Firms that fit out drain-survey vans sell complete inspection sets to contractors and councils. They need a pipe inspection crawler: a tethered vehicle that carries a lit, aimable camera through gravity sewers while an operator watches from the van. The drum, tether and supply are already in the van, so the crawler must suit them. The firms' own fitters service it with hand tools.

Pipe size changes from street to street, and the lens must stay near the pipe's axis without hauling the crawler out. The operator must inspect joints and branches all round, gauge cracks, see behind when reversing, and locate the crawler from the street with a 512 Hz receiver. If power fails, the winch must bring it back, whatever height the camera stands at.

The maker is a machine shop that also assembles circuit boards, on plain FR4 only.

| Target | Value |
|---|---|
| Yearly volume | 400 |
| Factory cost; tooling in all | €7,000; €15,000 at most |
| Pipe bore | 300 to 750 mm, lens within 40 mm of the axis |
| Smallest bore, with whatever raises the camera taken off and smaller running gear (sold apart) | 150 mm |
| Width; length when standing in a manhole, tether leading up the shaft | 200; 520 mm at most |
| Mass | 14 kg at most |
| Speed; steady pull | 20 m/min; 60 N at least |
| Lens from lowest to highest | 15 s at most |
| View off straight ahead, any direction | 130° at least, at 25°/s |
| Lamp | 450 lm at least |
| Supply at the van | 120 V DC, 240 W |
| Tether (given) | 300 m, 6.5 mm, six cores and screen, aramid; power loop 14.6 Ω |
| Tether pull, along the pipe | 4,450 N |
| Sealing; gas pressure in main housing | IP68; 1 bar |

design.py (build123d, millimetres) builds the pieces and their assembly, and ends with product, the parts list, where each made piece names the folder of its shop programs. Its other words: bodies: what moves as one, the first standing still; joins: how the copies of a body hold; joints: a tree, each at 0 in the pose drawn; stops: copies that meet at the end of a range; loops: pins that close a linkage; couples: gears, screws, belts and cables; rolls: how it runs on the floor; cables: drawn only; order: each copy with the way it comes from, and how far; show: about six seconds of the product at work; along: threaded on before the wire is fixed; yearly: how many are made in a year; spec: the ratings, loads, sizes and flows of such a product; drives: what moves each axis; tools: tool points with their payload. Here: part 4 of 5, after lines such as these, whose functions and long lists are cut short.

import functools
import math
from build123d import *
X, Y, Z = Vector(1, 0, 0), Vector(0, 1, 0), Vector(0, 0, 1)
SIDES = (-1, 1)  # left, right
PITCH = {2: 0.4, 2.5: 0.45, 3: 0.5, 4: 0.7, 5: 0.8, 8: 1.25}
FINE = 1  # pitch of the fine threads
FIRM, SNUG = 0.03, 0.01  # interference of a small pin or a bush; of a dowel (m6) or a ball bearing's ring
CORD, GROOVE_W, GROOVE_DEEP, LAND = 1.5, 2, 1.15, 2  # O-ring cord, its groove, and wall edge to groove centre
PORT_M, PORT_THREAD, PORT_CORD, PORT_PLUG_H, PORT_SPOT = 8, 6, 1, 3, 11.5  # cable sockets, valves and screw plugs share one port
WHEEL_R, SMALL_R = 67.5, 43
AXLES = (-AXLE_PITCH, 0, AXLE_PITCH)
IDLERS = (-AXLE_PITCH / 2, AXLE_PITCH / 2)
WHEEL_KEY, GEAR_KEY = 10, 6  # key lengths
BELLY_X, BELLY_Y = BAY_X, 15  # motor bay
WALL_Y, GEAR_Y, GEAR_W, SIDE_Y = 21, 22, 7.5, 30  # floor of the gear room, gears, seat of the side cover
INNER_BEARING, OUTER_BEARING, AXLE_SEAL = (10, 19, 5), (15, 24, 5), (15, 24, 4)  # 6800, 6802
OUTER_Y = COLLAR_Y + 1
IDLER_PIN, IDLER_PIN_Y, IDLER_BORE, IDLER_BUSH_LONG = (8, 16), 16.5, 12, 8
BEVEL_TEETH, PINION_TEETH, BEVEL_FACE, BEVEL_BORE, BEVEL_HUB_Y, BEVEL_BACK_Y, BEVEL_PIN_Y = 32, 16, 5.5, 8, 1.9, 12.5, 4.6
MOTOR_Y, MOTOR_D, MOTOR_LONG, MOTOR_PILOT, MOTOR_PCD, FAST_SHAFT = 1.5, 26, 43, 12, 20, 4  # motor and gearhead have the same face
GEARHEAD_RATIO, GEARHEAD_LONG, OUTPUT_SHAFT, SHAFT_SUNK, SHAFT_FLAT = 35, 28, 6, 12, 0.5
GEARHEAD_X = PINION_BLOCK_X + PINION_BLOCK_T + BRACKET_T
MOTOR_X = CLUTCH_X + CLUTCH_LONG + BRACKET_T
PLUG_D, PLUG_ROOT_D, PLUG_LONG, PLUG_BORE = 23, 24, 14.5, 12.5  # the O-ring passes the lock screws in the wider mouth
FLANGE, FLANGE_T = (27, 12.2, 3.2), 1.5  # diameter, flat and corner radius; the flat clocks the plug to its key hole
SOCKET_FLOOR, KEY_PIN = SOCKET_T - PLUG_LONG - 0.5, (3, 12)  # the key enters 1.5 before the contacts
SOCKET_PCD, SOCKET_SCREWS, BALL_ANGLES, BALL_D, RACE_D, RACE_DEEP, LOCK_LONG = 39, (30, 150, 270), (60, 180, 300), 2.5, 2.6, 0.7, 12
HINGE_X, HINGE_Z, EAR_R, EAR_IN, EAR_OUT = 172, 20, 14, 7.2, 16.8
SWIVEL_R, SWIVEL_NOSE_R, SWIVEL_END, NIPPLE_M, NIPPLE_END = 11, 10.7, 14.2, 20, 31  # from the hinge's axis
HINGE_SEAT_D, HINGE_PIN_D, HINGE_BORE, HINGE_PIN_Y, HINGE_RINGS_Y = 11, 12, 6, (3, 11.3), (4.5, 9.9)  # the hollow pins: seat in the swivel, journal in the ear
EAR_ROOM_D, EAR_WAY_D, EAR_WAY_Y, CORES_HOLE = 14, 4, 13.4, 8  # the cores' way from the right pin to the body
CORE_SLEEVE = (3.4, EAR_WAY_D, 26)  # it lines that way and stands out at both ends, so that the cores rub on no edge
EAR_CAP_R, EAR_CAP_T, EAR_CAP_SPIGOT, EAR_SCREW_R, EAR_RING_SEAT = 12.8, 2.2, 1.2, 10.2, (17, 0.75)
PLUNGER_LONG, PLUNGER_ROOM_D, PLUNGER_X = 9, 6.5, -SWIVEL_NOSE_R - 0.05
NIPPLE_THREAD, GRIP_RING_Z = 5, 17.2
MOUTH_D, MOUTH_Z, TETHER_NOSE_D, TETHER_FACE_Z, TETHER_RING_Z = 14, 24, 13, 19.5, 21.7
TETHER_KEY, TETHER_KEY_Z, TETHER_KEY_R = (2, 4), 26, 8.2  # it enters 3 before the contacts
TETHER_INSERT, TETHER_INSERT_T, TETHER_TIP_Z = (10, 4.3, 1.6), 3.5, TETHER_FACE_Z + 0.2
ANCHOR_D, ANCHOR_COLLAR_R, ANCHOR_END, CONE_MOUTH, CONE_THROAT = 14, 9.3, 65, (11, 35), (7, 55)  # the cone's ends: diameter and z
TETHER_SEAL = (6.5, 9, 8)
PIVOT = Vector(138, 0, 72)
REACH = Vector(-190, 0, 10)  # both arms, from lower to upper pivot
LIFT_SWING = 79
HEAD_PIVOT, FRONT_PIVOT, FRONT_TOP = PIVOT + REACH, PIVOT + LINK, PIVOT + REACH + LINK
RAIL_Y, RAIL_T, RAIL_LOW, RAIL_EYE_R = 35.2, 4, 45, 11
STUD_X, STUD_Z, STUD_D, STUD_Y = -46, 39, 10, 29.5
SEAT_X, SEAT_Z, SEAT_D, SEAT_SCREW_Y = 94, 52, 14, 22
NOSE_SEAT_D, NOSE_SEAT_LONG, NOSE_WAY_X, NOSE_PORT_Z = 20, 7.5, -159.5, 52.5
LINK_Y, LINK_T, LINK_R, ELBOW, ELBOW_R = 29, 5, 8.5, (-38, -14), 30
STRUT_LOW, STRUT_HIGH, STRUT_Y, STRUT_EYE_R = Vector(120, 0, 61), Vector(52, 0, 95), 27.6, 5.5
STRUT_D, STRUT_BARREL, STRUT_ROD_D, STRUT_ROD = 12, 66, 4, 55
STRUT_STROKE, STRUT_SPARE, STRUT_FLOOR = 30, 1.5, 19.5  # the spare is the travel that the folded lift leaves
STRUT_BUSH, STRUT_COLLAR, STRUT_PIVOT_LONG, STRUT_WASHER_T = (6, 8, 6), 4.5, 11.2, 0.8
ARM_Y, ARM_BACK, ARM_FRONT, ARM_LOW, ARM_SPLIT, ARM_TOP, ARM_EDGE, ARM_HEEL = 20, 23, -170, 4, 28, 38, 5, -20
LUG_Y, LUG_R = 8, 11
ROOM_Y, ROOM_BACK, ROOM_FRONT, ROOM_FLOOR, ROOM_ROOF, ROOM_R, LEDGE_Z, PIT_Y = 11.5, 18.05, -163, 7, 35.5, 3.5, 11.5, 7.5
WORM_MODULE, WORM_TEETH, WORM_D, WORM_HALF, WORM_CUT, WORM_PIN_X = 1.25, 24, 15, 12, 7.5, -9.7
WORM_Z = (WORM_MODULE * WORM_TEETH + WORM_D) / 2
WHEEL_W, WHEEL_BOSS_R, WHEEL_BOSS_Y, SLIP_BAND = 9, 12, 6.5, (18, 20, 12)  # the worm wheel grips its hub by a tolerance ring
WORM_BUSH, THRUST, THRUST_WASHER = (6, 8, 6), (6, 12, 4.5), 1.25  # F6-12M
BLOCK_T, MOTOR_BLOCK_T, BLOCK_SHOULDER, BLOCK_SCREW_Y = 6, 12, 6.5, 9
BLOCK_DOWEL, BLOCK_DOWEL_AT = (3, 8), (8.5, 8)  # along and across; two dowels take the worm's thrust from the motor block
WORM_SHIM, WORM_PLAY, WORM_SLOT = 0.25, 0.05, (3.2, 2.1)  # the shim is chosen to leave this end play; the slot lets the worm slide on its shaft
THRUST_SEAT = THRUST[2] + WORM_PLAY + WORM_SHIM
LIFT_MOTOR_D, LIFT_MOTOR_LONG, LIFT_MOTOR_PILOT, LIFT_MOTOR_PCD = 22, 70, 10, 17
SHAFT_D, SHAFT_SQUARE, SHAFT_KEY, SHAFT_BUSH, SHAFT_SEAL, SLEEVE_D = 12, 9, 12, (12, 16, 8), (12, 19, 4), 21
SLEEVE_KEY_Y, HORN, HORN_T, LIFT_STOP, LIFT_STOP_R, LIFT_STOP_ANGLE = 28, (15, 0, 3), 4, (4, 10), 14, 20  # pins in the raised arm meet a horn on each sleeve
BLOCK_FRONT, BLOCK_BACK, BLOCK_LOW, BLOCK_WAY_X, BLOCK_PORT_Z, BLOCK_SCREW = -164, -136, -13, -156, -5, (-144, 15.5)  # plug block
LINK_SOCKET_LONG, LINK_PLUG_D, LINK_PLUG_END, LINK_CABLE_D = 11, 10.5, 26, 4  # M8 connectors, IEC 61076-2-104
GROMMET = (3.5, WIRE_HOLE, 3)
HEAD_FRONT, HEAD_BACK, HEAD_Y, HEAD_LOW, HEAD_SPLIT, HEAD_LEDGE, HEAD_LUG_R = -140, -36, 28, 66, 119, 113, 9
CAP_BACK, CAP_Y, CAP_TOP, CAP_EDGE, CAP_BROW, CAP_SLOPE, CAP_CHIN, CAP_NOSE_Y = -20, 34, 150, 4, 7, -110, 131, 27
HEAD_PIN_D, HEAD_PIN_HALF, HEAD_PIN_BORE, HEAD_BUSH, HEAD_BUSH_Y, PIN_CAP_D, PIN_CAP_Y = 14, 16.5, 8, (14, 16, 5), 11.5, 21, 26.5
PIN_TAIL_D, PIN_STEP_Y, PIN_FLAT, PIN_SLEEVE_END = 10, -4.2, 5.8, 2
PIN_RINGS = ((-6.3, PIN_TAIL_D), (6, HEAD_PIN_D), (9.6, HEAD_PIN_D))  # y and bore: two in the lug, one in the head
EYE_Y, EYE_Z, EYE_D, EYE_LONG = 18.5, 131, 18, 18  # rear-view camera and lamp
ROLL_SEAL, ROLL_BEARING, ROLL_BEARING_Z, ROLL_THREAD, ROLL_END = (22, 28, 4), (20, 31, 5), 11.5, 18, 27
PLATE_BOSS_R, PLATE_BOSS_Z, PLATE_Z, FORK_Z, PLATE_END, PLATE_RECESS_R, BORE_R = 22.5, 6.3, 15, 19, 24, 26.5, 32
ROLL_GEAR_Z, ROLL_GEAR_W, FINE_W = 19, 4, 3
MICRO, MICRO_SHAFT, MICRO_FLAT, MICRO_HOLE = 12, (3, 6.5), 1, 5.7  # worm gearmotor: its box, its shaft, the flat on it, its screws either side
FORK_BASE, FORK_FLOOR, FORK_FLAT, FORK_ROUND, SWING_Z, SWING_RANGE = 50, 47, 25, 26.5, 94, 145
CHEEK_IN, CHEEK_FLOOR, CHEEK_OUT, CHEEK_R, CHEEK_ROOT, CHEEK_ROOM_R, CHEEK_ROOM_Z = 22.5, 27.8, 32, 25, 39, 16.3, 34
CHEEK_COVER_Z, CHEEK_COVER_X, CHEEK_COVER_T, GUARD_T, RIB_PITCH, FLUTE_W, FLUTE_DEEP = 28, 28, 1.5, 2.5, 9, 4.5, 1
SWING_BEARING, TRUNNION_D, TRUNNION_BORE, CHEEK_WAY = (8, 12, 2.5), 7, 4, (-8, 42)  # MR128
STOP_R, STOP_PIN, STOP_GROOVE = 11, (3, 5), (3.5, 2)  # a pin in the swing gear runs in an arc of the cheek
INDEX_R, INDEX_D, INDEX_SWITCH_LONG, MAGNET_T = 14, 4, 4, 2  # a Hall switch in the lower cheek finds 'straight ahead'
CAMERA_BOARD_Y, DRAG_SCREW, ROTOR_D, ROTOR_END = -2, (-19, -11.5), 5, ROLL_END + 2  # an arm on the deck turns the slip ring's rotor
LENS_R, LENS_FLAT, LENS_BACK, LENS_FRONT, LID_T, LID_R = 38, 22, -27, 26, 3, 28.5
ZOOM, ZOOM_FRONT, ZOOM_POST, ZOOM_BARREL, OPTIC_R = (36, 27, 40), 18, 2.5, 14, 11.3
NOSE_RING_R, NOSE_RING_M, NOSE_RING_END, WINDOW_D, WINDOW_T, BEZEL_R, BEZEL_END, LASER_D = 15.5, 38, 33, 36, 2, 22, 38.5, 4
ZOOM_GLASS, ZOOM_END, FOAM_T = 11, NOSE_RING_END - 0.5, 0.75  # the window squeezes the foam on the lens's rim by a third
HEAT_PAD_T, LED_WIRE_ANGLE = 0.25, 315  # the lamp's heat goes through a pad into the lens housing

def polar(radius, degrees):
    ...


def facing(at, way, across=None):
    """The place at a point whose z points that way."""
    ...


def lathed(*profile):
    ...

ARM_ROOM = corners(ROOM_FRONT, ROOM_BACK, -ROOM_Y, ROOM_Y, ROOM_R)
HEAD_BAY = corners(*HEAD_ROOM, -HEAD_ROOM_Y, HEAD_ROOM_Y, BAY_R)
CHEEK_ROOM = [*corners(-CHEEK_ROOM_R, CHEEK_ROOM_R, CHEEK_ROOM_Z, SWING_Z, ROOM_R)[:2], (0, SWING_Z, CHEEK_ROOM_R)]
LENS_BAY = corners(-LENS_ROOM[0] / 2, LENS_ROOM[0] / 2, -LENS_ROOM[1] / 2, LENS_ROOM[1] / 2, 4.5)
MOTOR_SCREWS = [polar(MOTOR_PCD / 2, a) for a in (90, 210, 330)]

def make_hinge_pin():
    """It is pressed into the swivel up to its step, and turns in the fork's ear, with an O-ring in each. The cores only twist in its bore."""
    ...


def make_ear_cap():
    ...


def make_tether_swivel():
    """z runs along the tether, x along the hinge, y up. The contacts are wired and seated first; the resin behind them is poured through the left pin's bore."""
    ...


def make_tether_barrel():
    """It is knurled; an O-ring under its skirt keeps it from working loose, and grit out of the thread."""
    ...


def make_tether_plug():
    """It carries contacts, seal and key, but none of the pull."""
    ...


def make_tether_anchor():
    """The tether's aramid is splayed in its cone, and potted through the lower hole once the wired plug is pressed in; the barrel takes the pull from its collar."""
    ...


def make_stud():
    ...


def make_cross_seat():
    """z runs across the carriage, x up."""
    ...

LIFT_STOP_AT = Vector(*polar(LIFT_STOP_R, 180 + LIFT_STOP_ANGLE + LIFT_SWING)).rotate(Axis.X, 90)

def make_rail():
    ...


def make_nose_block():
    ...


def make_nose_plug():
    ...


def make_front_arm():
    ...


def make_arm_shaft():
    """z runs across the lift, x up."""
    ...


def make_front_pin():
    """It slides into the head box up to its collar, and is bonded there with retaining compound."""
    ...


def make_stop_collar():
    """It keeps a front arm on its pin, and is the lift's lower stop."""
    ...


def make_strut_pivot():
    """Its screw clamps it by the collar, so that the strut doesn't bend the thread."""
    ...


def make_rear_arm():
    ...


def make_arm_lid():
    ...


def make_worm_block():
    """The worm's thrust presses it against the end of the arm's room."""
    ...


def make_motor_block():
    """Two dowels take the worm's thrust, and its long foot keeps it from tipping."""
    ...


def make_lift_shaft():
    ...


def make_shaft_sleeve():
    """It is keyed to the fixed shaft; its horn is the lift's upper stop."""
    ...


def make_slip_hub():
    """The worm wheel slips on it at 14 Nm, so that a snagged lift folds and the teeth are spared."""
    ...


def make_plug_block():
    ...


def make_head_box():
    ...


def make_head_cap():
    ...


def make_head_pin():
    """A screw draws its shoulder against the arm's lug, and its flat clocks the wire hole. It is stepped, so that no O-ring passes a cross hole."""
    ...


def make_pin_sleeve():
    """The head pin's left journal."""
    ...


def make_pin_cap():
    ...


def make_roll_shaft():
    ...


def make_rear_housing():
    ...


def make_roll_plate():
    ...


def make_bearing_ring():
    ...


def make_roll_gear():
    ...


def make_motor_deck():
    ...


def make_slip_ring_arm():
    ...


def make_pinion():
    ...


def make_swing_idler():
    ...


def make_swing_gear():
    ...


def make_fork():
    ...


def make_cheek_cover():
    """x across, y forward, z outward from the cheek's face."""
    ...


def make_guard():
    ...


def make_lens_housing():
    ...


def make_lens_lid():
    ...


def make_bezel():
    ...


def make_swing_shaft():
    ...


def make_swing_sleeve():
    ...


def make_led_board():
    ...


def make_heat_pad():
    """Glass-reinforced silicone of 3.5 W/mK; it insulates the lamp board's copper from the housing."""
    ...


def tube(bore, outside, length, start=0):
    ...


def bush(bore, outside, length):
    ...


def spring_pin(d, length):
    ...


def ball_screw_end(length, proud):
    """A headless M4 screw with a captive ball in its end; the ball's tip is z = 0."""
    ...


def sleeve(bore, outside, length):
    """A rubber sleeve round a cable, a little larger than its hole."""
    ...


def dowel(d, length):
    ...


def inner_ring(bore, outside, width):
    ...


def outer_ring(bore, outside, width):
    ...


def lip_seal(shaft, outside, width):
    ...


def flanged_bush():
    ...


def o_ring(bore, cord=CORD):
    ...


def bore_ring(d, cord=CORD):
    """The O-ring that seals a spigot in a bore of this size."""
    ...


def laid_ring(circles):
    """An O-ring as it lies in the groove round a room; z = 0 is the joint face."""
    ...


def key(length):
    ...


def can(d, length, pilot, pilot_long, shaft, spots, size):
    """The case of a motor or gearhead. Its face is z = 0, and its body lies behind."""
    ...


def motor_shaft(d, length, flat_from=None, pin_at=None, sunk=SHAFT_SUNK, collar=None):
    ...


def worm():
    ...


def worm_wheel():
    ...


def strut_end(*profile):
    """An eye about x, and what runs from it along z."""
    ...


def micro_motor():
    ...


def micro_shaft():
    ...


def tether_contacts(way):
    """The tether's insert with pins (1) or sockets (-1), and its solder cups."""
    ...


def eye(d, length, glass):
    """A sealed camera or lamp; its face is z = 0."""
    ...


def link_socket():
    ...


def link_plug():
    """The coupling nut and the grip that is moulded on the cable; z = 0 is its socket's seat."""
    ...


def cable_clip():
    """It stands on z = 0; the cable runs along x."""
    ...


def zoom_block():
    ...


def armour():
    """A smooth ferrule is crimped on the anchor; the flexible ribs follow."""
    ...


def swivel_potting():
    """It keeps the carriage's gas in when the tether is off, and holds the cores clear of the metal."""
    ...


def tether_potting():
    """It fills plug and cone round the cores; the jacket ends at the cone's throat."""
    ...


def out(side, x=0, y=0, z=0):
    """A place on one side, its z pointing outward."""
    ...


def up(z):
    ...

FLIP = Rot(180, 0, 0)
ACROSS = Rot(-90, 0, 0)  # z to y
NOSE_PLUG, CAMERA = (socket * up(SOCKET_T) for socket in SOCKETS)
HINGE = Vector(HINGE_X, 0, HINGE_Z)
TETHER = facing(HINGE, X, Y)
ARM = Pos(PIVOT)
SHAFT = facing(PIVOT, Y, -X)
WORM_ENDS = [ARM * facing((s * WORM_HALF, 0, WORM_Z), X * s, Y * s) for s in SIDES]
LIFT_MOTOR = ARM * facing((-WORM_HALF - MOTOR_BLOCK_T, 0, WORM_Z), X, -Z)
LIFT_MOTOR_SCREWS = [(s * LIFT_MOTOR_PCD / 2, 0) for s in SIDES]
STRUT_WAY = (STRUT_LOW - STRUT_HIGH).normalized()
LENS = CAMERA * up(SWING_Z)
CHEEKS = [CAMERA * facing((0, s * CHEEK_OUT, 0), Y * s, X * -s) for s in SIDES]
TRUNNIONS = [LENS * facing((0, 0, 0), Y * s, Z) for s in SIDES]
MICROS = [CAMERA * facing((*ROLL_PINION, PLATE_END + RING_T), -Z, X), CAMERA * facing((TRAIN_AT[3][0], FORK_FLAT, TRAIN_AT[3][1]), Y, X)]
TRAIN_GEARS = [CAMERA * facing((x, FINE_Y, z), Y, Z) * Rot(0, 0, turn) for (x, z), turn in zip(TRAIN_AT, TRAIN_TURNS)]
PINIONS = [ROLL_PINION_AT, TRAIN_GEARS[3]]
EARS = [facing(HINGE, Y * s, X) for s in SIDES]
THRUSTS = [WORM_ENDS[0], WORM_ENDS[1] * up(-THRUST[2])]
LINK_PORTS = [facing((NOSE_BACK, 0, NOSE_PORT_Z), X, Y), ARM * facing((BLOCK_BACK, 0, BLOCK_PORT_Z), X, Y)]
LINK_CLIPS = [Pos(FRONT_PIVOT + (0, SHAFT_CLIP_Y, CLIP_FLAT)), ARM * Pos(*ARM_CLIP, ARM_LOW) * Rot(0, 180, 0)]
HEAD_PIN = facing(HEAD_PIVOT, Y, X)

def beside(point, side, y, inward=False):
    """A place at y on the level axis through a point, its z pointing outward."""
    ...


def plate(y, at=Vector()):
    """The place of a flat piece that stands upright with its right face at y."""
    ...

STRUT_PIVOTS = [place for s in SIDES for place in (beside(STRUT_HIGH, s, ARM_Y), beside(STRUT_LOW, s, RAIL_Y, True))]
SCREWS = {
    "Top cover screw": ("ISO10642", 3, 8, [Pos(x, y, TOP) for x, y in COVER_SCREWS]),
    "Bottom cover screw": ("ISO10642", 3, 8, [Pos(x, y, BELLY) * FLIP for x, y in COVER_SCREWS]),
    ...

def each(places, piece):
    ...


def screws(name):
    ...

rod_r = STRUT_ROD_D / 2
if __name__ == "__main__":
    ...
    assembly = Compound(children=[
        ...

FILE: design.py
        TETHER * make_tether_swivel(),  # Tether swivel-1
        *each(EARS, make_hinge_pin()),  # Hinge pin
        *each([ear * up(HINGE_RINGS_Y[0]) for ear in EARS], bore_ring(HINGE_SEAT_D, 1)),  # Hinge seat ring
        *each([ear * up(HINGE_RINGS_Y[1]) for ear in EARS], bore_ring(HINGE_PIN_D, 1)),  # Hinge ring
        *each([ear * up(EAR_OUT) for ear in EARS], make_ear_cap()),  # Ear cap
        *each([ear * up(EAR_OUT - EAR_RING_SEAT[1] / 2) for ear in EARS], o_ring(EAR_ROOM_D + 0.5, PORT_CORD)),  # Ear cap ring
        facing(HINGE + X * PLUNGER_X, -X) * ball_screw_end(PLUNGER_LONG + 0.3, 0.3),  # Locking pin-1
        facing(HINGE + (0.5 - EAR_ROOM_D / 2, EAR_WAY_Y, 0), -X) * tube(*CORE_SLEEVE),  # Core sleeve-1
        TETHER * swivel_potting(),  # Swivel potting-1
        TETHER * up(TETHER_FACE_Z - TETHER_INSERT_T) * tether_contacts(1),  # Tether socket contacts-1
        TETHER * up(TETHER_TIP_Z) * tether_contacts(-1),  # Tether plug contacts-1
        TETHER * make_tether_plug(),  # Tether plug-1
        TETHER * Pos(0, TETHER_KEY_R - TETHER_KEY[1], TETHER_KEY_Z) * ACROSS * dowel(TETHER_KEY[0] + SNUG, TETHER_KEY[1]),  # Tether key-1
        TETHER * make_tether_anchor(),  # Tether anchor-1
        TETHER * up(TETHER_RING_Z) * bore_ring(TETHER_NOSE_D, 1),  # Tether ring-1
        TETHER * up(GRIP_RING_Z) * bore_ring(NIPPLE_M + 0.1, 1),  # Barrel ring-1
        TETHER * make_tether_barrel(),  # Tether barrel-1
        TETHER * armour(),  # Tether armour-1
        TETHER * up(ANCHOR_END - TETHER_SEAL[2]) * sleeve(*TETHER_SEAL),  # Tether seal-1
        TETHER * tether_potting(),  # Tether potting-1
        *each([out(s, STUD_X, STUD_Y, STUD_Z) for s in SIDES], make_stud()),  # Stud
        facing((SEAT_X, 0, SEAT_Z), Y, Z) * make_cross_seat(),  # Cross seat-1
        *each([plate(-RAIL_Y), plate(RAIL_Y + RAIL_T)], make_rail()),  # Rail
        Pos() * make_nose_block(),  # Nose block-1
        NOSE_PLUG * make_nose_plug(),  # Nose plug-1
        NOSE_PLUG * up((FLANGE_T + NOSE_SEAT_LONG) / 2) * bore_ring(NOSE_SEAT_D),  # Nose plug ring-1
        *each(LINK_PORTS, link_socket()),  # Link socket
        *each(LINK_PORTS, link_plug()),  # Link plug
        *each(LINK_CLIPS, cable_clip()),  # Cable clip
        *each([plate(-LINK_Y, FRONT_PIVOT), plate(LINK_Y + LINK_T, FRONT_PIVOT)], make_front_arm()),  # Front arm
        *each([place for s in SIDES for place in (beside(FRONT_PIVOT, s, LINK_Y + LINK_T, True), beside(FRONT_TOP, s, LINK_Y))], flanged_bush()),  # Arm bush
        facing(FRONT_PIVOT, Y, Z) * make_arm_shaft(),  # Arm shaft-1
        facing(FRONT_TOP, Y) * make_front_pin(),  # Front pin-1
        *each([beside(FRONT_TOP, s, LINK_Y + LINK_T + 0.1) for s in SIDES], make_stop_collar()),  # Stop collar
        *each([facing(STRUT_HIGH + Y * s * STRUT_Y, STRUT_WAY, Y) for s in SIDES], strut_end((0, 3), (2.8, 3), (2.8, 7), (STRUT_D / 2, 7, 2), (STRUT_D / 2, STRUT_BARREL, 1.5), (rod_r + 0.03, STRUT_BARREL), (rod_r + 0.03, STRUT_FLOOR), (0, STRUT_FLOOR))),  # Strut
        *each([facing(STRUT_LOW + Y * s * STRUT_Y, -STRUT_WAY, Y) for s in SIDES], strut_end((0, 3), (2.8, 3), (2.8, 8.5), (rod_r, 8.5), (rod_r, STRUT_ROD), (0, STRUT_ROD))),  # Strut rod
        *screws("Strut screw"),  # Strut screw
        *each(STRUT_PIVOTS, make_strut_pivot()),  # Strut pivot
        *each([place * up(STRUT_PIVOT_LONG) for place in STRUT_PIVOTS], tube(4.3, 9, STRUT_WASHER_T)),  # Strut washer
        *each([beside(end, s, STRUT_Y - STRUT_BUSH[2] / 2) for s in SIDES for end in (STRUT_HIGH, STRUT_LOW)], bush(*STRUT_BUSH)),  # Strut bush
        ARM * make_rear_arm(),  # Rear arm-1
        ARM * make_arm_lid(),  # Arm lid-1
        ARM * up(ARM_SPLIT) * laid_ring(ARM_ROOM),  # Arm ring-1

        *each([ARM * Pos(BLOCK_WAY_X, 0, ARM_LOW), ARM * facing((ROOM_FRONT, 0, REACH.Z), -X)], sleeve(*GROMMET)),  # Grommet
        SHAFT * make_lift_shaft(),  # Lift shaft-1
        SHAFT * key(SHAFT_KEY),  # Lift key-1
        SHAFT * make_slip_hub(),  # Slip hub-1
        SHAFT * tube(SLIP_BAND[0] - FIRM, SLIP_BAND[1] + FIRM, SLIP_BAND[2], -WHEEL_BOSS_Y),  # Tolerance ring-1
        SHAFT * worm_wheel(),  # Worm wheel-1
        *each([beside(PIVOT, s, PIT_Y) for s in SIDES], bush(*SHAFT_BUSH)),  # Shaft bush
        *each([beside(PIVOT, s, ARM_Y - SHAFT_SEAL[2]) for s in SIDES], lip_seal(*SHAFT_SEAL)),  # Shaft seal
        *each([facing(PIVOT + Y * s * (ARM_Y + 0.15), Y * s, -X) for s in SIDES], make_shaft_sleeve()),  # Shaft sleeve
        *each([SHAFT * up(s * SLEEVE_KEY_Y) for s in SIDES], key(WHEEL_KEY)),  # Sleeve key
        *each([beside(PIVOT + LIFT_STOP_AT, s, ARM_Y + HORN_T - LIFT_STOP[1]) for s in SIDES], dowel(LIFT_STOP[0] + SNUG, LIFT_STOP[1])),  # Lift stop pin
        WORM_ENDS[0] * make_motor_block(),  # Motor block-1
        WORM_ENDS[1] * make_worm_block(),  # Worm block-1
        *each([ARM * Pos(-WORM_HALF - BLOCK_DOWEL_AT[0], s * BLOCK_DOWEL_AT[1], LEDGE_Z - BLOCK_DOWEL[1] / 2) for s in SIDES], dowel(BLOCK_DOWEL[0] + SNUG, BLOCK_DOWEL[1])),  # Block dowel
        WORM_ENDS[0] * tube(THRUST[0] + 0.1, THRUST[1], WORM_SHIM, THRUST_SEAT - WORM_SHIM),  # Worm shim-1
        *each([WORM_ENDS[0] * up(THRUST_SEAT), WORM_ENDS[1]], bush(WORM_BUSH[0] + FIRM, *WORM_BUSH[1:])),  # Worm bush
        *each([t * up(THRUST[2] - THRUST_WASHER) for t in THRUSTS], tube(THRUST[0] + 0.2, THRUST[1], THRUST_WASHER)),  # Worm bearing outer
        *each(THRUSTS, tube(THRUST[0], THRUST[1] - 0.2, THRUST[2] - THRUST_WASHER)),  # Worm bearing inner
        LIFT_MOTOR * up(MOTOR_BLOCK_T + WORM_HALF) * worm(),  # Worm-1
        LIFT_MOTOR * Pos(0, -5, MOTOR_BLOCK_T + WORM_HALF + WORM_PIN_X) * ACROSS * spring_pin(2, 10),  # Cross pin-1
        LIFT_MOTOR * can(LIFT_MOTOR_D, LIFT_MOTOR_LONG, LIFT_MOTOR_PILOT, 0.8, OUTPUT_SHAFT, LIFT_MOTOR_SCREWS, 2),  # Lift motor-1
        LIFT_MOTOR * motor_shaft(OUTPUT_SHAFT, MOTOR_BLOCK_T + 2 * WORM_HALF + BLOCK_T - 1, pin_at=MOTOR_BLOCK_T + WORM_HALF + WORM_PIN_X),  # Lift motor shaft-1
        ARM * make_plug_block(),  # Plug block-1
        ARM * Pos(BLOCK_WAY_X, 0, ARM_LOW - GROOVE_DEEP + CORD / 2) * o_ring(8),  # Plug block ring-1
        HEAD_PIN * make_head_pin(),  # Head pin-1
        beside(HEAD_PIVOT, -1, LUG_Y) * make_pin_sleeve(),  # Pin sleeve-1
        HEAD_PIN * up(PIN_RINGS[0][0]) * bore_ring(PIN_TAIL_D),  # Pin tail ring-1
        *each([HEAD_PIN * up(y) for y, _ in PIN_RINGS[1:]], bore_ring(HEAD_PIN_D)),  # Head pin ring
        *each([beside(HEAD_PIVOT, s, HEAD_BUSH_Y) for s in SIDES], bush(*HEAD_BUSH)),  # Head bush
        *each([beside(HEAD_PIVOT, s, PIN_CAP_Y) for s in SIDES], make_pin_cap()),  # Pin cap
        *each([beside(HEAD_PIVOT, s, PIN_CAP_Y - 2) for s in SIDES], bore_ring(HEAD_BUSH[1])),  # Pin cap ring
        Pos() * make_head_box(),  # Head box-1
        Pos() * make_head_cap(),  # Head cap-1
        up(HEAD_SPLIT) * laid_ring(HEAD_BAY),  # Head ring-1
        facing((CAP_BACK, -EYE_Y, EYE_Z), X) * eye(EYE_D, EYE_LONG, 9),  # Rear-view camera-1
        facing((CAP_BACK, EYE_Y, EYE_Z), X) * eye(EYE_D, EYE_LONG, 15),  # Rear-view lamp-1
        CAMERA * make_roll_shaft(),  # Roll shaft-1
        CAMERA * make_rear_housing(),  # Rear housing-1
        CAMERA * up(ROLL_GEAR_Z) * make_roll_gear(),  # Roll gear-1
        CAMERA * make_roll_plate(),  # Roll plate-1
        CAMERA * up(FORK_Z + 2.2) * bore_ring(2 * BORE_R),  # Roll plate ring-1
        CAMERA * up(PLATE_BOSS_Z) * lip_seal(*ROLL_SEAL),  # Roll seal-1
        CAMERA * up(ROLL_BEARING_Z) * outer_ring(*ROLL_BEARING),  # Roll bearing outer-1
        CAMERA * up(ROLL_BEARING_Z) * inner_ring(*ROLL_BEARING),  # Roll bearing inner-1
        CAMERA * up(ROLL_BEARING_Z + ROLL_BEARING[2]) * make_bearing_ring(),  # Bearing ring-1
        CAMERA * up(PLATE_END) * make_motor_deck(),  # Motor deck-1
        CAMERA * up(ROLL_END) * lathed((0, -20), (PLUG_BORE / 2 - 0.02, -20), (PLUG_BORE / 2 - 0.02, 0), (ROTOR_D / 2 + 0.03, 0), (ROTOR_D / 2 + 0.03, -10), (0, -10)),  # Slip ring-1
        CAMERA * up(ROLL_END - 10) * tube(0, ROTOR_D, ROTOR_END - ROLL_END + 10),  # Slip ring rotor-1
        CAMERA * make_slip_ring_arm(),  # Slip ring arm-1
        *each(MICROS, micro_motor()),  # Camera motor
        *each([facing(m.position, m.z_axis.direction, pinion.x_axis.direction) for m, pinion in zip(MICROS, PINIONS)], micro_shaft()),  # Camera motor shaft
        *each(PINIONS, make_pinion()),  # Pinion
        *each(TRAIN_GEARS[1:3], make_swing_idler()),  # Swing idler
        *each([g * up(FINE_W + 0.6 - 8) for g in TRAIN_GEARS[1:3]], dowel(3 + SNUG, 8)),  # Swing idler pin
        TRAIN_GEARS[0] * make_swing_gear(),  # Swing gear-1
        TRAIN_GEARS[0] * Pos(STOP_R, 0, FINE_W - STOP_PIN[1]) * dowel(STOP_PIN[0] + SNUG, STOP_PIN[1]),  # Stop pin-1
        CAMERA * make_fork(),  # Fork-1
        *each(CHEEKS, laid_ring(CHEEK_ROOM)),  # Cheek ring
        *each(CHEEKS, make_cheek_cover()),  # Cheek cover
        *each([c * up(CHEEK_COVER_T) for c in CHEEKS], make_guard()),  # Guard
        *each([t * up(CHEEK_FLOOR - SWING_BEARING[2]) for t in TRUNNIONS], outer_ring(*SWING_BEARING)),  # Swing bearing outer
        *each([t * up(CHEEK_FLOOR - SWING_BEARING[2]) for t in TRUNNIONS], inner_ring(*SWING_BEARING)),  # Swing bearing inner
        *each([t * up(CHEEK_IN + 1.1) for t in TRUNNIONS], bore_ring(SWING_BEARING[0], 1)),  # Swing ring
        *each([t * up(LENS_FLAT - 2.5) for t in TRUNNIONS], bore_ring(TRUNNION_D, 1)),  # Trunnion ring
        TRUNNIONS[0] * make_swing_sleeve(),  # Swing sleeve-1
        TRUNNIONS[1] * make_swing_shaft(),  # Swing shaft-1
        LENS * make_lens_housing(),  # Lens housing-1
        CAMERA * Pos(0, -CHEEK_FLOOR, SWING_Z - INDEX_R) * ACROSS * dowel(INDEX_D - 0.04, INDEX_SWITCH_LONG),  # Index switch-1
        LENS * Pos(0, -LENS_FLAT, -INDEX_R) * ACROSS * tube(0, INDEX_D - 0.04, MAGNET_T),  # Index magnet-1
        LENS * up(LENS_BACK) * FLIP * make_lens_lid(),  # Lens lid-1
        LENS * up(LENS_BACK) * FLIP * laid_ring(LENS_BAY),  # Lens ring-1
        LENS * zoom_block(),  # Zoom block-1
        *each([LENS * Pos(s * OPTIC_R, 0, ZOOM_FRONT + 2) for s in SIDES], dowel(LASER_D - 0.04, 11)),  # Laser
        LENS * up(LENS_FRONT) * make_heat_pad(),  # Heat pad-1
        LENS * up(LENS_FRONT + HEAT_PAD_T) * make_led_board(),  # LED board-1
        LENS * tube(ZOOM_GLASS, ZOOM_BARREL, FOAM_T, ZOOM_END),  # Light seal-1
        LENS * up(NOSE_RING_END - 0.25) * o_ring(2 * NOSE_RING_R + 0.5, 1),  # Window ring-1
        LENS * tube(0, WINDOW_D, WINDOW_T, NOSE_RING_END),  # Window-1
        LENS * make_bezel(),  # Bezel-1
        *screws("Top cover screw"),  # Top cover screw
        *screws("Bottom cover screw"),  # Bottom cover screw
        *screws("Side cover screw"),  # Side cover screw
        *screws("Bracket screw"),  # Bracket screw
        *screws("Pinion block screw"),  # Pinion block screw
        *screws("Motor screw"),  # Motor screw
        *screws("Clutch screw"),  # Clutch screw
        *screws("Ear cap screw"),  # Ear cap screw
        *screws("Clip screw"),  # Clip screw
        *screws("Board screw"),  # Board screw
        *screws("Socket screw"),  # Socket screw
        *screws("Fork screw"),  # Fork screw
        *screws("Seat screw"),  # Seat screw
        *screws("Large wheel screw"),  # Large wheel screw
        *screws("Small wheel screw"),  # Small wheel screw
        *screws("Nose screw"),  # Nose screw
        *screws("Stud screw"),  # Stud screw
        *screws("Mount screw"),  # Mount screw
        *screws("Arm shaft screw"),  # Arm shaft screw
        *screws("Lift shaft screw"),  # Lift shaft screw
        *screws("Front pin screw"),  # Front pin screw
        *screws("Head pin screw"),  # Head pin screw
        *screws("Earth screw"),  # Earth screw
        *screws("Drag screw"),  # Drag screw
        *screws("Cheek cover screw"),  # Cheek cover screw
        *screws("Lift motor screw"),  # Lift motor screw
        *screws("Worm block screw"),  # Worm block screw
        *screws("Arm lid screw"),  # Arm lid screw
        *screws("Plug block screw"),  # Plug block screw
        *screws("Cap front screw"),  # Cap front screw
        *screws("Cap rear screw"),  # Cap rear screw
        *screws("Cap nose screw"),  # Cap nose screw
        *screws("Cap top screw"),  # Cap top screw
        *screws("Roll plate screw"),  # Roll plate screw
        *screws("Ring screw"),  # Ring screw
        *screws("Deck screw"),  # Deck screw
        *screws("Roll gear screw"),  # Roll gear screw
        *screws("Camera motor screw"),  # Camera motor screw
        *screws("Cheek screw"),  # Cheek screw
        *screws("Lens lid screw"),  # Lens lid screw
        *screws("Zoom screw"),  # Zoom screw
    ])
    assembly.move(up(WHEEL_R))


# ================================================================ product
def at(point):
    """A point as measured from the floor."""
    return [round(v, 3) for v in Vector(point) + Z * WHEEL_R]


def within(place, *points):
    return [(place * Pos(*point)).position for point in points]


def n(name, *numbers):
    """Copies of a piece; all of them if it is a screw and no numbers are given."""
    return [f"{name}-{k}" for k in numbers or range(1, len(SCREWS[name][3]) + 1 if name in SCREWS else 2)]


def ones(*names):
    return [copy for name in names for copy in n(name)]


def made(name, material, finish, **more):
    return {name: {"folder": name.lower().replace(" ", "_"), "material": material, "finish": finish, **more}}


def bought(names, what, material, finish=None, **more):
    return {name: {"bought": what, "material": material, "finish": finish or material, **more} for name in names.split(", ")}


def threads(male, d, pitch, start, end, spots=((0, 0),)):
    return [{"male": male, "d": d, "pitch": pitch, "from": [u, v, start], "to": [u, v, end]} for u, v in spots]


ALU, STAINLESS, SHEET, GEAR_STEEL, BRASS, ACETAL, NBR = "aluminium 6061-T6", "stainless steel 303", "stainless steel 304", "case-hardening steel 16MnCr5", "brass C360", "acetal (POM)", "rubber NBR"
BRIGHT, STEEL, GREY, BLACK, RUBBER = "aluminium", "stainless steel", "#9aa0ab anodised aluminium", "#17181a anodised aluminium", "#3d3f45 rubber"
DRIVE_MOTOR = "brushless motor 26 mm 36 V 50 W with Hall sensors"
GEARHEAD = f"planetary gearbox 26 mm {GEARHEAD_RATIO}:1, two stages, 3.2 Nm peak, with a 4 mm input shaft"
CLUTCH = "electromagnetic clutch coupling 24 x 18, flange-mounted, 36 V 4 W 0.25 Nm"
LIFT_GEARMOTOR = "DC motor 22 mm 12 V 8 W with encoder, 104:1 planetary gearhead and a 6 x 41 shaft"
CAMERA_MOTOR = "DC motor 12 mm 12 V 1.5 W with encoder, 150:1 worm gearhead and 0.25 Nm slip clutch"
SLIP_RING = "capsule slip ring 12.5 mm 8 ways 2 A"
GAS_STRUT = f"gas strut 4/12 100 N, stroke {STRUT_STROKE}, with eyes, 104.5 +-1 extended"
PATCHED = ("Large wheel screw", "Small wheel screw", "Arm shaft screw", "Lift shaft screw", "Front pin screw", "Strut screw", "Nose screw", "Stud screw", "Mount screw", "Fork screw", "Seat screw",
           "Bracket screw", "Pinion block screw", "Motor screw", "Worm block screw", "Roll gear screw", "Earth screw", "Head pin screw", "Clutch screw", "Clip screw")  # these turn or shake
PIECES = {}
for name in ("Body", "Top cover", "Bottom cover", "Side cover", "Motor bracket", "Pinion block", "Large hub", "Small hub", "Nose block", "Rear arm", "Arm lid", "Motor block", "Worm block", "Shaft sleeve", "Plug block", "Head box", "Pin cap", "Rear housing"):
    PIECES |= made(name, ALU, BRIGHT)
for name in ("Axle", "Drive axle", "Wheel spacer", "Tether fork", "Tether plug", "Tether anchor", "Stud", "Cross seat", "Nose plug", "Arm shaft", "Front pin", "Stop collar", "Strut pivot", "Lift shaft", "Slip hub",
             "Head pin", "Pin sleeve", "Swing shaft", "Swing sleeve", "Ear cap"):
    PIECES |= made(name, STAINLESS, STEEL)
for name in ("Rail", "Front arm", "Bearing ring", "Motor deck"):
    PIECES |= made(name, SHEET, STEEL)
for name in ("Roll plate", "Fork", "Cheek cover"):
    PIECES |= made(name, ALU, GREY)
for name in ("Main board", "Drive board", "Axis board", "LED board"):
    PIECES |= made(name, "FR4", "green plastic")
for more in (
    made("Axle gear", GEAR_STEEL, "steel"), made("Idler gear", GEAR_STEEL, "steel"), made("Large tyre", NBR, RUBBER), made("Small tyre", NBR, RUBBER),
    made("Head cap", ALU, "#c3c6cf anodised aluminium"), made("Socket", ALU, BLACK), made("Guard", ACETAL, "#6d6f73 plastic"), made("Lens lid", ALU, "#55585c anodised aluminium"),
    made("Pinion", BRASS, "brass"), made("Swing gear", BRASS, "brass"), made("Swing idler", BRASS, "brass"), made("Slip ring arm", "PA12", "black plastic"),
    made("Hinge pin", "phosphor bronze", "bronze"), made("Heat pad", "silicone", "white rubber"),
    made("Tether swivel", STAINLESS, STEEL, threads=threads(True, NIPPLE_M, FINE, NIPPLE_END, NIPPLE_END - NIPPLE_THREAD)),
    made("Tether barrel", STAINLESS, STEEL, threads=threads(False, NIPPLE_M, FINE, NIPPLE_END - NIPPLE_THREAD, NIPPLE_END)),
    made("Roll shaft", STAINLESS, STEEL, threads=threads(True, ROLL_THREAD, FINE, ROLL_END, ROLL_GEAR_Z - 0.8)),
    made("Roll gear", BRASS, "brass", threads=threads(False, ROLL_THREAD, FINE, -2.5, ROLL_END - ROLL_GEAR_Z)),
    made("Lens housing", ALU, "#55585c anodised aluminium", threads=threads(True, NOSE_RING_M, FINE, NOSE_RING_END, LENS_FRONT + 2)),
    made("Bezel", ALU, BLACK, threads=threads(False, NOSE_RING_M, FINE, LENS_FRONT + 0.2, NOSE_RING_END - 1)),
    *(bought(name, f"{standard} M{d}x{length}" + " with locking patch" * (name in PATCHED), SHEET, STEEL) for name, (standard, d, length, _) in SCREWS.items()),
    *(bought(name, "ISO2338 {}x{}".format(*size), SHEET, STEEL) for name, size in (("Idler pin", IDLER_PIN), ("Key pin", KEY_PIN), ("Swing idler pin", (3, 8)), ("Stop pin", STOP_PIN), ("Tether key", TETHER_KEY),
                                                                                   ("Lift stop pin", LIFT_STOP), ("Block dowel", BLOCK_DOWEL))),
    bought("Bevel pin", "coiled spring pin ISO 8748 3 x 14", "spring steel", "steel"), bought("Cross pin", "coiled spring pin ISO 8748 2 x 10", "spring steel", "steel"),
    *(bought(name, f"parallel key DIN 6885 A 4x4x{length}", material, STEEL) for name, length, material in (("Gear key", GEAR_KEY, "steel C45"), ("Wheel key, Sleeve key", WHEEL_KEY, SHEET), ("Lift key", SHAFT_KEY, "steel C45"))),
    *(bought(name, f"ORING {size}", NBR, "black rubber") for name, size in (("Socket ring", "25.5x1.5"), ("Plug ring", "20.5x1.5"), ("Tether fork ring", "12.5x1.5"), ("Tether ring", "11.3x1"), ("Plug block ring", "8x1.5"),
                                                                          ("Head pin ring", "11.5x1.5"), ("Roll plate ring", "61.5x1.5"), ("Swing ring", "6.3x1"), ("Window ring", "31.5x1"),
                                                                          ("Port ring", "8x1"), ("Nose plug ring", "17.5x1.5"), ("Pin cap ring", "13.5x1.5"), ("Trunnion ring", "5.3x1"),
                                                                          ("Pin tail ring", "7.5x1.5"), ("Barrel ring", "18.4x1"), ("Hinge seat ring", "9.3x1"), ("Hinge ring", "10.3x1"), ("Ear cap ring", "14.5x1"))),
    *(bought(name, f"O-ring NBR {bore} x 1.5, laid in its groove", NBR, "black rubber") for name, bore in (("Cover ring", 180), ("Side ring", 178), ("Arm ring", 130), ("Head ring", 80), ("Cheek ring", 66), ("Lens ring", 44))),
    *(bought(name, "double-lip shaft seal NBR {} x {} x {}, pressure type, 2 bar".format(*size), NBR, "black rubber") for name, size in (("Axle seal", AXLE_SEAL), ("Shaft seal", SHAFT_SEAL), ("Roll seal", ROLL_SEAL))),
    *(bought(f"{name} bearing outer, {name} bearing inner", what, "bearing steel 100Cr6", "steel") for name, what in (
        ("Body", "BEARING 6800"), ("Cover", "BEARING 6802"), ("Pinion", "BEARING 6801"), ("Worm", "thrust ball bearing F6-12M 6 x 12 x 4.5"), ("Swing", "ball bearing MR128 8 x 12 x 2.5"), ("Roll", "crossed-roller bearing 20 x 31 x 5"))),
    bought("Idler bush", "sintered bronze bush 8 x 12 x 8", "sintered bronze", "bronze"), bought("Worm bush", "sintered bronze bush 6 x 8 x 6", "sintered bronze", "bronze"),
    bought("Arm bush", "flanged polymer bush 8 x 10 x 6", ACETAL, "dark grey plastic"), bought("Shaft bush", "polymer bush 12 x 16 x 8", ACETAL, "dark grey plastic"), bought("Head bush", "polymer bush 14 x 16 x 5", ACETAL, "dark grey plastic"),
    bought("Strut bush", "polymer bush 6 x 8 x 6", ACETAL, "dark grey plastic"),
    *(bought(name, "rubber cable sleeve {} x {} x {}".format(*size), NBR, "black rubber") for name, size in (("Tether seal", TETHER_SEAL), ("Grommet", GROMMET), ("Core sleeve", CORE_SLEEVE))),
    bought("Wide washer", "washer ISO 7093 5.3 x 15", SHEET, STEEL), bought("Earth washer", "serrated washer DIN 6798 A 3.2", SHEET, STEEL), bought("Strut washer", "ISO7089 M4", SHEET, STEEL),
    bought("Idler shim", "shim ring DIN 988 8 x 14 x 0.5", "spring steel", "steel"), bought("Worm shim", "shim ring DIN 988 6 x 12 x 0.25", "spring steel", "steel"), bought("Earth lug", "ring terminal M3", "copper", "tin"),
    bought("Lift motor screw", "button head screw M2 x 16 with locking patch", SHEET, STEEL, threads=threads(True, 2, PITCH[2], 0, -SCREWS["Lift motor screw"][2])),
    bought("Lock screw", "ball-ended thrust screw M4 x 12 with locking patch", SHEET, STEEL, threads=threads(True, 4, PITCH[4], LOCK_LONG, 0.8)),
    bought("Locking pin", "spring plunger with ball M4 x 9, 14 N, with locking patch", SHEET, STEEL, threads=threads(True, 4, PITCH[4], PLUNGER_LONG + 0.3, 0.3)),
    bought("Link socket", "M8 panel socket, 8 poles 1.5 A, IP68, with potted leads", SHEET, STEEL, threads=threads(True, PORT_M, FINE, 0, -PORT_THREAD) + threads(True, PORT_M, FINE, LINK_SOCKET_LONG, 3)),
    bought("Link plug", "M8 plug, 8 poles 1.5 A, IP68, moulded on 4 mm drag-chain cable", "TPU", "black plastic", threads=threads(False, PORT_M, FINE, 5, LINK_SOCKET_LONG)),
    bought("Cable clip", "P-clip for 4 mm cable, 6 wide, M3", SHEET, STEEL), bought("Supply socket, Supply plug", "keyed wire-to-wire connector, 3 poles, 250 V 3 A", "PA6 V0", "white plastic"),
    bought("Fill valve", "gas fill valve M8 x 1 with cap", SHEET, STEEL, threads=threads(True, PORT_M, FINE, 0, -PORT_THREAD)),
    bought("Flat valve", "gas fill valve M8 x 1 with flat cap", SHEET, STEEL, threads=threads(True, PORT_M, FINE, 0, -PORT_THREAD)),  # one for arm and head, one for the camera
    bought("Way plug", "screw plug M8 x 1", SHEET, STEEL, threads=threads(True, PORT_M, FINE, 0, -PORT_THREAD)),
    bought("Bevel wheel", "hardened bevel gear, module 1, 32 teeth", GEAR_STEEL, "steel"), bought("Bevel pinion", "hardened bevel pinion, module 1, 16 teeth, 6 mm bore with flat", GEAR_STEEL, "steel"),
    bought("Worm", "hardened worm, module 1.25, one start", GEAR_STEEL, "steel"), bought("Worm wheel", "worm wheel, module 1.25, 24 teeth", "aluminium bronze", "bronze"),
    bought("Tolerance ring", "tolerance ring 18 x 20 x 12, slips at 14 Nm", "stainless spring steel 301", STEEL, grams=2),
    bought("Drive motor", DRIVE_MOTOR, "steel", "blackened steel", grams=125, threads=threads(False, 2.5, PITCH[2.5], 0, -6, MOTOR_SCREWS)), bought("Drive motor shaft", DRIVE_MOTOR, "steel", grams=3),
    bought("Gearhead", GEARHEAD, "steel", grams=82, threads=threads(False, 2.5, PITCH[2.5], 0, -6, MOTOR_SCREWS)), bought("Gearhead output", GEARHEAD, "steel", grams=6), bought("Gearhead input", GEARHEAD, "steel", grams=2),
    bought("Clutch field", CLUTCH, "steel", grams=32), bought("Clutch rotor", CLUTCH, "steel", grams=20),
    bought("Lift motor", LIFT_GEARMOTOR, "steel", grams=135, threads=threads(False, 2, PITCH[2], 0, -6, LIFT_MOTOR_SCREWS)), bought("Lift motor shaft", LIFT_GEARMOTOR, "steel", grams=10),
    bought("Camera motor", CAMERA_MOTOR, "steel", grams=17, threads=threads(False, 2, PITCH[2], 0, -4.5, [(s * MICRO_HOLE, 0) for s in SIDES])), bought("Camera motor shaft", CAMERA_MOTOR, "steel", grams=1),
    bought("Strut", GAS_STRUT, SHEET, "black paint", grams=32), bought("Strut rod", GAS_STRUT, SHEET, "chrome", grams=10),
    bought("Slip ring", SLIP_RING, "PBT-GF30", "black plastic", grams=6), bought("Slip ring rotor", SLIP_RING, "PBT-GF30", "black plastic", grams=2),
    bought("Socket contacts", "8-pole pin insert 3 A", "PBT-GF30", "black plastic"), bought("Plug contacts", "8-pole socket insert 3 A", "PBT-GF30", "black plastic"),
    bought("Tether socket contacts", "7-pole pin insert 250 V 4 A with leading earth and solder cups", "PBT-GF30", "black plastic"), bought("Tether plug contacts", "7-pole socket insert 250 V 4 A with solder cups", "PBT-GF30", "black plastic"),
    bought("Tether armour", "stainless armour sleeve 16 mm for 6.5 mm cable", SHEET, STEEL, grams=45), bought("Tether potting, Swivel potting", "epoxy potting compound", "epoxy resin", "black plastic"),
    bought("Converter", "isolated DC/DC converter, 43 to 160 V in, 36 V 200 W out, with input fuse and earthed case", ALU, "black paint", grams=45),
    bought("Locating coil", "potted 512 Hz sonde coil 12 V 1 W", "PBT-GF30", "black plastic", grams=35),
    bought("Tail camera", "sealed colour camera 9 mm 12 V 0.5 W", SHEET, "black paint", grams=3), bought("Tail lamp", "sealed lamp with three LEDs 9 mm 12 V 0.5 W", SHEET, "white plastic", grams=3),
    bought("Rear-view camera", "sealed colour camera 18 mm 12 V 1 W, video switched by CAN", SHEET, "black paint", grams=14), bought("Rear-view lamp", "sealed lamp with three LEDs 18 mm 12 V 2 W", SHEET, "white plastic", grams=12),
    bought("Zoom block", "10x zoom block camera 12 V 2 W with CAN control, lamp dimming output and video switch", "PC-ABS", "black plastic", grams=85, threads=threads(False, 2, PITCH[2], ZOOM_FRONT, ZOOM_FRONT - 6, [(0, s * OPTIC_R) for s in SIDES])),
    bought("Laser", "laser module 4 mm 650 nm 1 mW with 12 V driver", BRASS, "brass", grams=1), bought("Window", "sapphire window 36 x 2", "glass", "clear", grams=8),
    bought("Light seal", "self-adhesive foam ring 11 x 14 x 0.75", "foam", "black rubber"), bought("Index magnet", "sealed SmCo magnet 4 x 2", "steel", STEEL, grams=0.2),
    bought("Index switch", "potted Hall switch 4 x 4, 3.3 V, with its three-core cable", "PBT-GF30", "black plastic"),
):
    PIECES |= more

BODIES, JOINS, JOINTS, COUPLES, LOOPS, ORDER = {"carriage": []}, [], [], [], [], []


def hinge(name, on, body, copies, point, axis, **more):
    BODIES[body] = copies
    JOINTS.append({"name": name, "type": "hinge", "on": on, "moves": body, "at": at(point), "axis": list(axis), **more})


def join(how, first, *others):
    JOINS.extend([first, other, how] for other in others)


def couple(follows, drive, ratio, *between, **more):
    COUPLES.append({"follows": follows, "drive": drive, "ratio": ratio, "between": list(between), **more})


def put(copies, way=None, travel=30, **more):
    return {"put": copies, **({"from": list(way), "travel": travel} if way else {}), **more}


def built(name, *steps):
    return {"group": name, "steps": list(steps)}


def bearing(name, k):
    return n(f"{name} bearing outer", k) + n(f"{name} bearing inner", k)


def socket_group(k):
    join("glue", f"Socket-{k}", f"Socket contacts-{k}")
    join("press", f"Socket-{k}", f"Key pin-{k}")
    return [built(f"socket {k}", put(n("Socket", k)), put(n("Socket contacts", k), -X), put(n("Key pin", k), -X), put(n("Socket ring", k), X)),
            put([f"@socket {k}"], -X), put(n("Socket screw", *range(3 * k - 2, 3 * k + 1)), -X)]


def locked(k):
    return [put(n("Lock screw", 3 * k - 2 + i), (0, -polar(1, a)[0], polar(1, a)[1]), 16) for i, a in enumerate(BALL_ANGLES)]


def ported(copy, k, way):
    return [put(n("Port ring", k), way), put([copy], way)]


# The carriage, side by side.
ORDER += [put(n("Body"))]
for k, s in enumerate(SIDES, 1):
    ORDER += [built(f"drive {k}", put(n("Motor bracket", 2 * k - 1)), put([f"{name}-{k}" for name in ("Gearhead", "Gearhead output", "Gearhead input")], X * s), put(n("Motor screw", *range(6 * k - 5, 6 * k - 2)), X * -s),
                    built(f"pinion {k}", put(n("Pinion block", k)), put(bearing("Pinion", k), X * -s), put(n("Bevel pinion", k), X * -s)), put([f"@pinion {k}"], X * -s),
                    built(f"motor {k}", put(n("Motor bracket", 2 * k)), put(n("Drive motor", k) + n("Drive motor shaft", k), X * s, 40), put(n("Motor screw", *range(6 * k - 2, 6 * k + 1)), X * -s),
                          put(n("Clutch field", k) + n("Clutch rotor", k), X * -s), put(n("Clutch screw", *range(4 * k - 3, 4 * k + 1)), X * -s)), put([f"@motor {k}"], X * s)),
              put([f"@drive {k}"], -Z, 60), put(n("Bracket screw", *range(8 * k - 7, 8 * k + 1)) + n("Pinion block screw", 2 * k - 1, 2 * k), Z, 40)]
WHEEL_STEPS = []
for k, (s, side) in enumerate(zip(SIDES, ("left", "right")), 1):
    way, three, two = Y * s, range(3 * k - 2, 3 * k + 1), range(2 * k - 1, 2 * k + 1)
    ORDER += [put(n("Idler pin", *two), way), put(n("Idler shim", *two), way), put(n("Stud", k), way), put(n("Bevel wheel", k), path=[[0, s * (BELLY_Y - BEVEL_BACK_Y - 0.1), 0], [0, 0, -60]])]
    for a, x, name in zip(three, AXLES, (f"{side} drive", f"{side} middle wheel", f"{side} rear wheel")):
        e = two[x > 0]
        shaft, gear = f"Axle-{e}" if x else f"Drive axle-{k}", f"Axle gear-{a}"
        hub, rubber = (f"Large hub-{e}", f"Large tyre-{e}") if x else (f"Small hub-{k}", f"Small tyre-{k}")
        fixing = [f"Wide washer-{e}", f"Large wheel screw-{e}"] if x else [f"Wide washer-{4 + k}", f"Small wheel screw-{k}"]
        more = [f"Wheel spacer-{e}", f"Wheel key-{6 + e}"] if x else [f"Bevel wheel-{k}", f"Bevel pin-{k}"]
        rings = [f"Body bearing inner-{a}", f"Cover bearing inner-{a}"]
        hinge(name, "carriage", name.replace("drive", "front wheel"), [shaft, gear, f"Gear key-{a}", f"Wheel key-{a}", *rings, hub, rubber, *fixing, *more], (x, s * OUTER_Y, 0), Y)
        join("press", shaft, gear, *rings)
        join("press", f"Side cover-{k}", f"Axle seal-{a}")
        join("overmould", rubber, hub)
        ORDER += [built(f"axle {a}", put([shaft]), put(n("Gear key", a), X * s), put([gear], -way), put(bearing("Body", a), -way), put(bearing("Cover", a), way, 35)), put([f"@axle {a}"], way, 50)]
        steps = [put(n("Wheel key", a), X * s, 8)]
        if x:
            steps += [built(f"spacer {e}", put(more[:1]), put(more[1:], X * s)), put([f"@spacer {e}"], way)]
        steps += [built(f"wheel {a}", put([hub]), put([rubber], way, 40)), put([f"@wheel {a}"], way, 50), put(fixing[:1], way), put(fixing[1:], way, 45)]
        WHEEL_STEPS = WHEEL_STEPS + steps if x else steps + WHEEL_STEPS
    for i, x, name in zip(two, IDLERS, (f"{side} front idler", f"{side} rear idler")):
        hinge(name, "carriage", name, [f"Idler gear-{i}", f"Idler bush-{i}"], (x, s * (GEAR_Y + GEAR_W / 2), 0), Y)
        join("press", f"Idler gear-{i}", f"Idler bush-{i}")
        join("press", "Body-1", f"Idler pin-{i}")
        ORDER += [built(f"idler {i}", put(n("Idler gear", i)), put(n("Idler bush", i), way)), put([f"@idler {i}"], way)]
    train = [(f"{side} drive", f"Axle gear-{three[0]}"), (f"{side} front idler", f"Idler gear-{two[0]}"), (f"{side} middle wheel", f"Axle gear-{three[1]}"),
             (f"{side} rear idler", f"Idler gear-{two[1]}"), (f"{side} rear wheel", f"Axle gear-{three[2]}")]
    for (drive, driver), (follows, follower) in zip(train, train[1:]):
        couple(follows, drive, -1, follower, driver)
    hinge(f"{side} pinion", "carriage", f"{side} pinion", [f"{name}-{k}" for name in ("Gearhead output", "Bevel pinion", "Pinion bearing inner")], (s * GEARHEAD_X, s * MOTOR_Y, 0), X * s)
    couple(f"{side} pinion", f"{side} middle wheel", -s * BEVEL_TEETH / PINION_TEETH, f"Bevel pinion-{k}", f"Bevel wheel-{k}")
    hinge(f"{side} motor", "carriage", f"{side} motor", [f"{name}-{k}" for name in ("Drive motor shaft", "Clutch rotor", "Gearhead input")], (s * MOTOR_X, s * MOTOR_Y, 0), X * s)
    couple(f"{side} motor", f"{side} pinion", GEARHEAD_RATIO, f"Gearhead input-{k}", f"Gearhead output-{k}", unit=True)
    join("press", f"Bevel pin-{k}", f"Bevel wheel-{k}")
    join("press", f"Bevel pinion-{k}", f"Pinion bearing inner-{k}")
    join("press", f"Pinion block-{k}", f"Pinion bearing outer-{k}")
    join("press", "Body-1", f"Stud-{k}")
    ORDER += [put(n("Bevel pin", k), -Z, 45), put(n("Side ring", k), way),
              put(n("Side cover", k), way), put(n("Side cover screw", *range(12 * k - 11, 12 * k + 1)), way), put(n("Axle seal", *three), way)]
join("glue", "Body-1", "Tail camera-1", "Tail lamp-1", "Supply socket-1")
join("glue", "Bottom cover-1", "Locating coil-1", "Converter-1")

# The tether hinge.
hinge("tether hinge", "carriage", "tether", ones("Tether swivel", "Tether socket contacts", "Tether plug contacts", "Tether plug", "Tether ring", "Tether seal", "Tether potting", "Tether barrel", "Tether armour",
                                           "Swivel potting", "Tether key", "Tether anchor", "Barrel ring") + [copy for name in ("Hinge pin", "Hinge seat ring", "Hinge ring") for copy in n(name, 1, 2)],
      HINGE, -Y, range=[0, 90], holds_by="hand")
join("glue", "Tether swivel-1", "Tether socket contacts-1", "Swivel potting-1")
join("press", "Tether swivel-1", *n("Hinge pin", 1, 2))
join("glue", "Tether fork-1", "Core sleeve-1")
join("glue", "Tether plug-1", "Tether plug contacts-1", "Tether potting-1")
join("press", "Tether plug-1", "Tether key-1")
join("glue", "Tether anchor-1", "Tether potting-1")
join("crimp", "Tether armour-1", "Tether anchor-1")
join("press", "Tether anchor-1", "Tether plug-1", "Tether seal-1")
# The wired insert's cores are drawn through swivel, right pin and ear while both ears are open. Then the insert is seated and potted, and the caps go on.
ORDER += [built("tether hinge", put(n("Tether fork")), put(n("Core sleeve"), -X), put(n("Tether swivel"), X),
                *(step for k, s in enumerate(SIDES, 1) for step in (
                    built(f"hinge pin {k}", put(n("Hinge pin", k)), put(n("Hinge seat ring", k), Y * -s), put(n("Hinge ring", k), Y * s)), put([f"@hinge pin {k}"], Y * s))),
                put(n("Tether socket contacts"), X), put(n("Swivel potting"), in_place="poured"),
                *(step for k, s in enumerate(SIDES, 1) for step in (
                    put(n("Ear cap ring", k), Y * s), put(n("Ear cap", k), Y * s), put(n("Ear cap screw", *range(3 * k - 2, 3 * k + 1)), Y * s))),
                put(n("Locking pin"), -X), put(n("Barrel ring"), X), put(n("Tether fork ring"), -X)),
          put(["@tether hinge"], X), put(n("Fork screw"), X, 45)]

# Everything that has a lead is fitted first, and its lead is passed up into the board bay. The bay is wired from above, and closed last.
ORDER += [*socket_group(1), *ported("Fill valve-1", 3, -X), put(ones("Tail camera", "Tail lamp"), X),
          put(n("Cover ring", 2), -Z), built("bottom", put(n("Bottom cover")), put(ones("Locating coil", "Converter"), Z)), put(["@bottom"], -Z), put(n("Bottom cover screw"), -Z),
          put(ones("Supply socket", "Supply plug"), Z), put(n("Earth washer"), Z), put(n("Earth lug"), Z), put(n("Earth screw"), Z), put(n("Main board") + n("Drive board", 1, 2), Z), put(n("Board screw", *range(1, 7)), Z),
          put(n("Cover ring", 1), Z), put(n("Top cover"), Z), put(n("Top cover screw"), Z), put(n("Cross seat"), Z), put(n("Seat screw"), Z)]

# The lift.
hinge("lift", "carriage", "rear arm", ones("Rear arm", "Arm lid", "Arm ring", "Lift motor", "Lift motor screw", "Worm block screw", "Arm lid screw", "Axis board", "Plug block", "Plug block ring", "Plug block screw", "Head pin",
                                         "Pin sleeve", "Head pin screw", "Pin tail ring", "Motor block", "Worm block", "Worm shim")
      + [copy for name in ("Shaft bush", "Shaft seal", "Worm bush", "Worm bearing outer", "Head pin ring", "Grommet", "Lift stop pin", "Block dowel") for copy in n(name, 1, 2)] + n("Board screw", 7, 8) + n("Port ring", 2, 7)
      + [f"{name}-2" for name in ("Link socket", "Link plug", "Cable clip", "Clip screw", "Way plug")]
      + [copy for name in ("Strut pivot", "Strut washer", "Strut screw") for copy in n(name, 1, 3)], PIVOT, Y, range=[0, LIFT_SWING])
hinge("worm", "rear arm", "worm", ones("Worm", "Lift motor shaft", "Cross pin") + n("Worm bearing inner", 1, 2), PIVOT + Z * WORM_Z, X)
couple("worm", "lift", WORM_TEETH, "Worm-1", "Worm wheel-1")
hinge("head pivot", "rear arm", "head", ones("Head box", "Head cap", "Head ring", "Cap front screw", "Cap rear screw", "Cap nose screw", "Cap top screw", "Rear-view camera", "Rear-view lamp", "Front pin", "Front pin screw", "Roll shaft", "Rear housing",
                                             "Roll gear", "Roll gear screw", "Roll bearing inner", "Slip ring", "Flat valve") + n("Port ring", 5)
      + [copy for name in ("Head bush", "Pin cap", "Pin cap ring", "Stop collar") for copy in n(name, 1, 2)] + [f"{name}-2" for name in ("Socket", "Socket ring", "Socket contacts", "Key pin", "Plug contacts", "Plug ring")]
      + [copy for name in ("Socket screw", "Lock screw") for copy in n(name, 4, 5, 6)], HEAD_PIVOT, -Y, range=[0, LIFT_SWING])
RAIL_STEPS = []
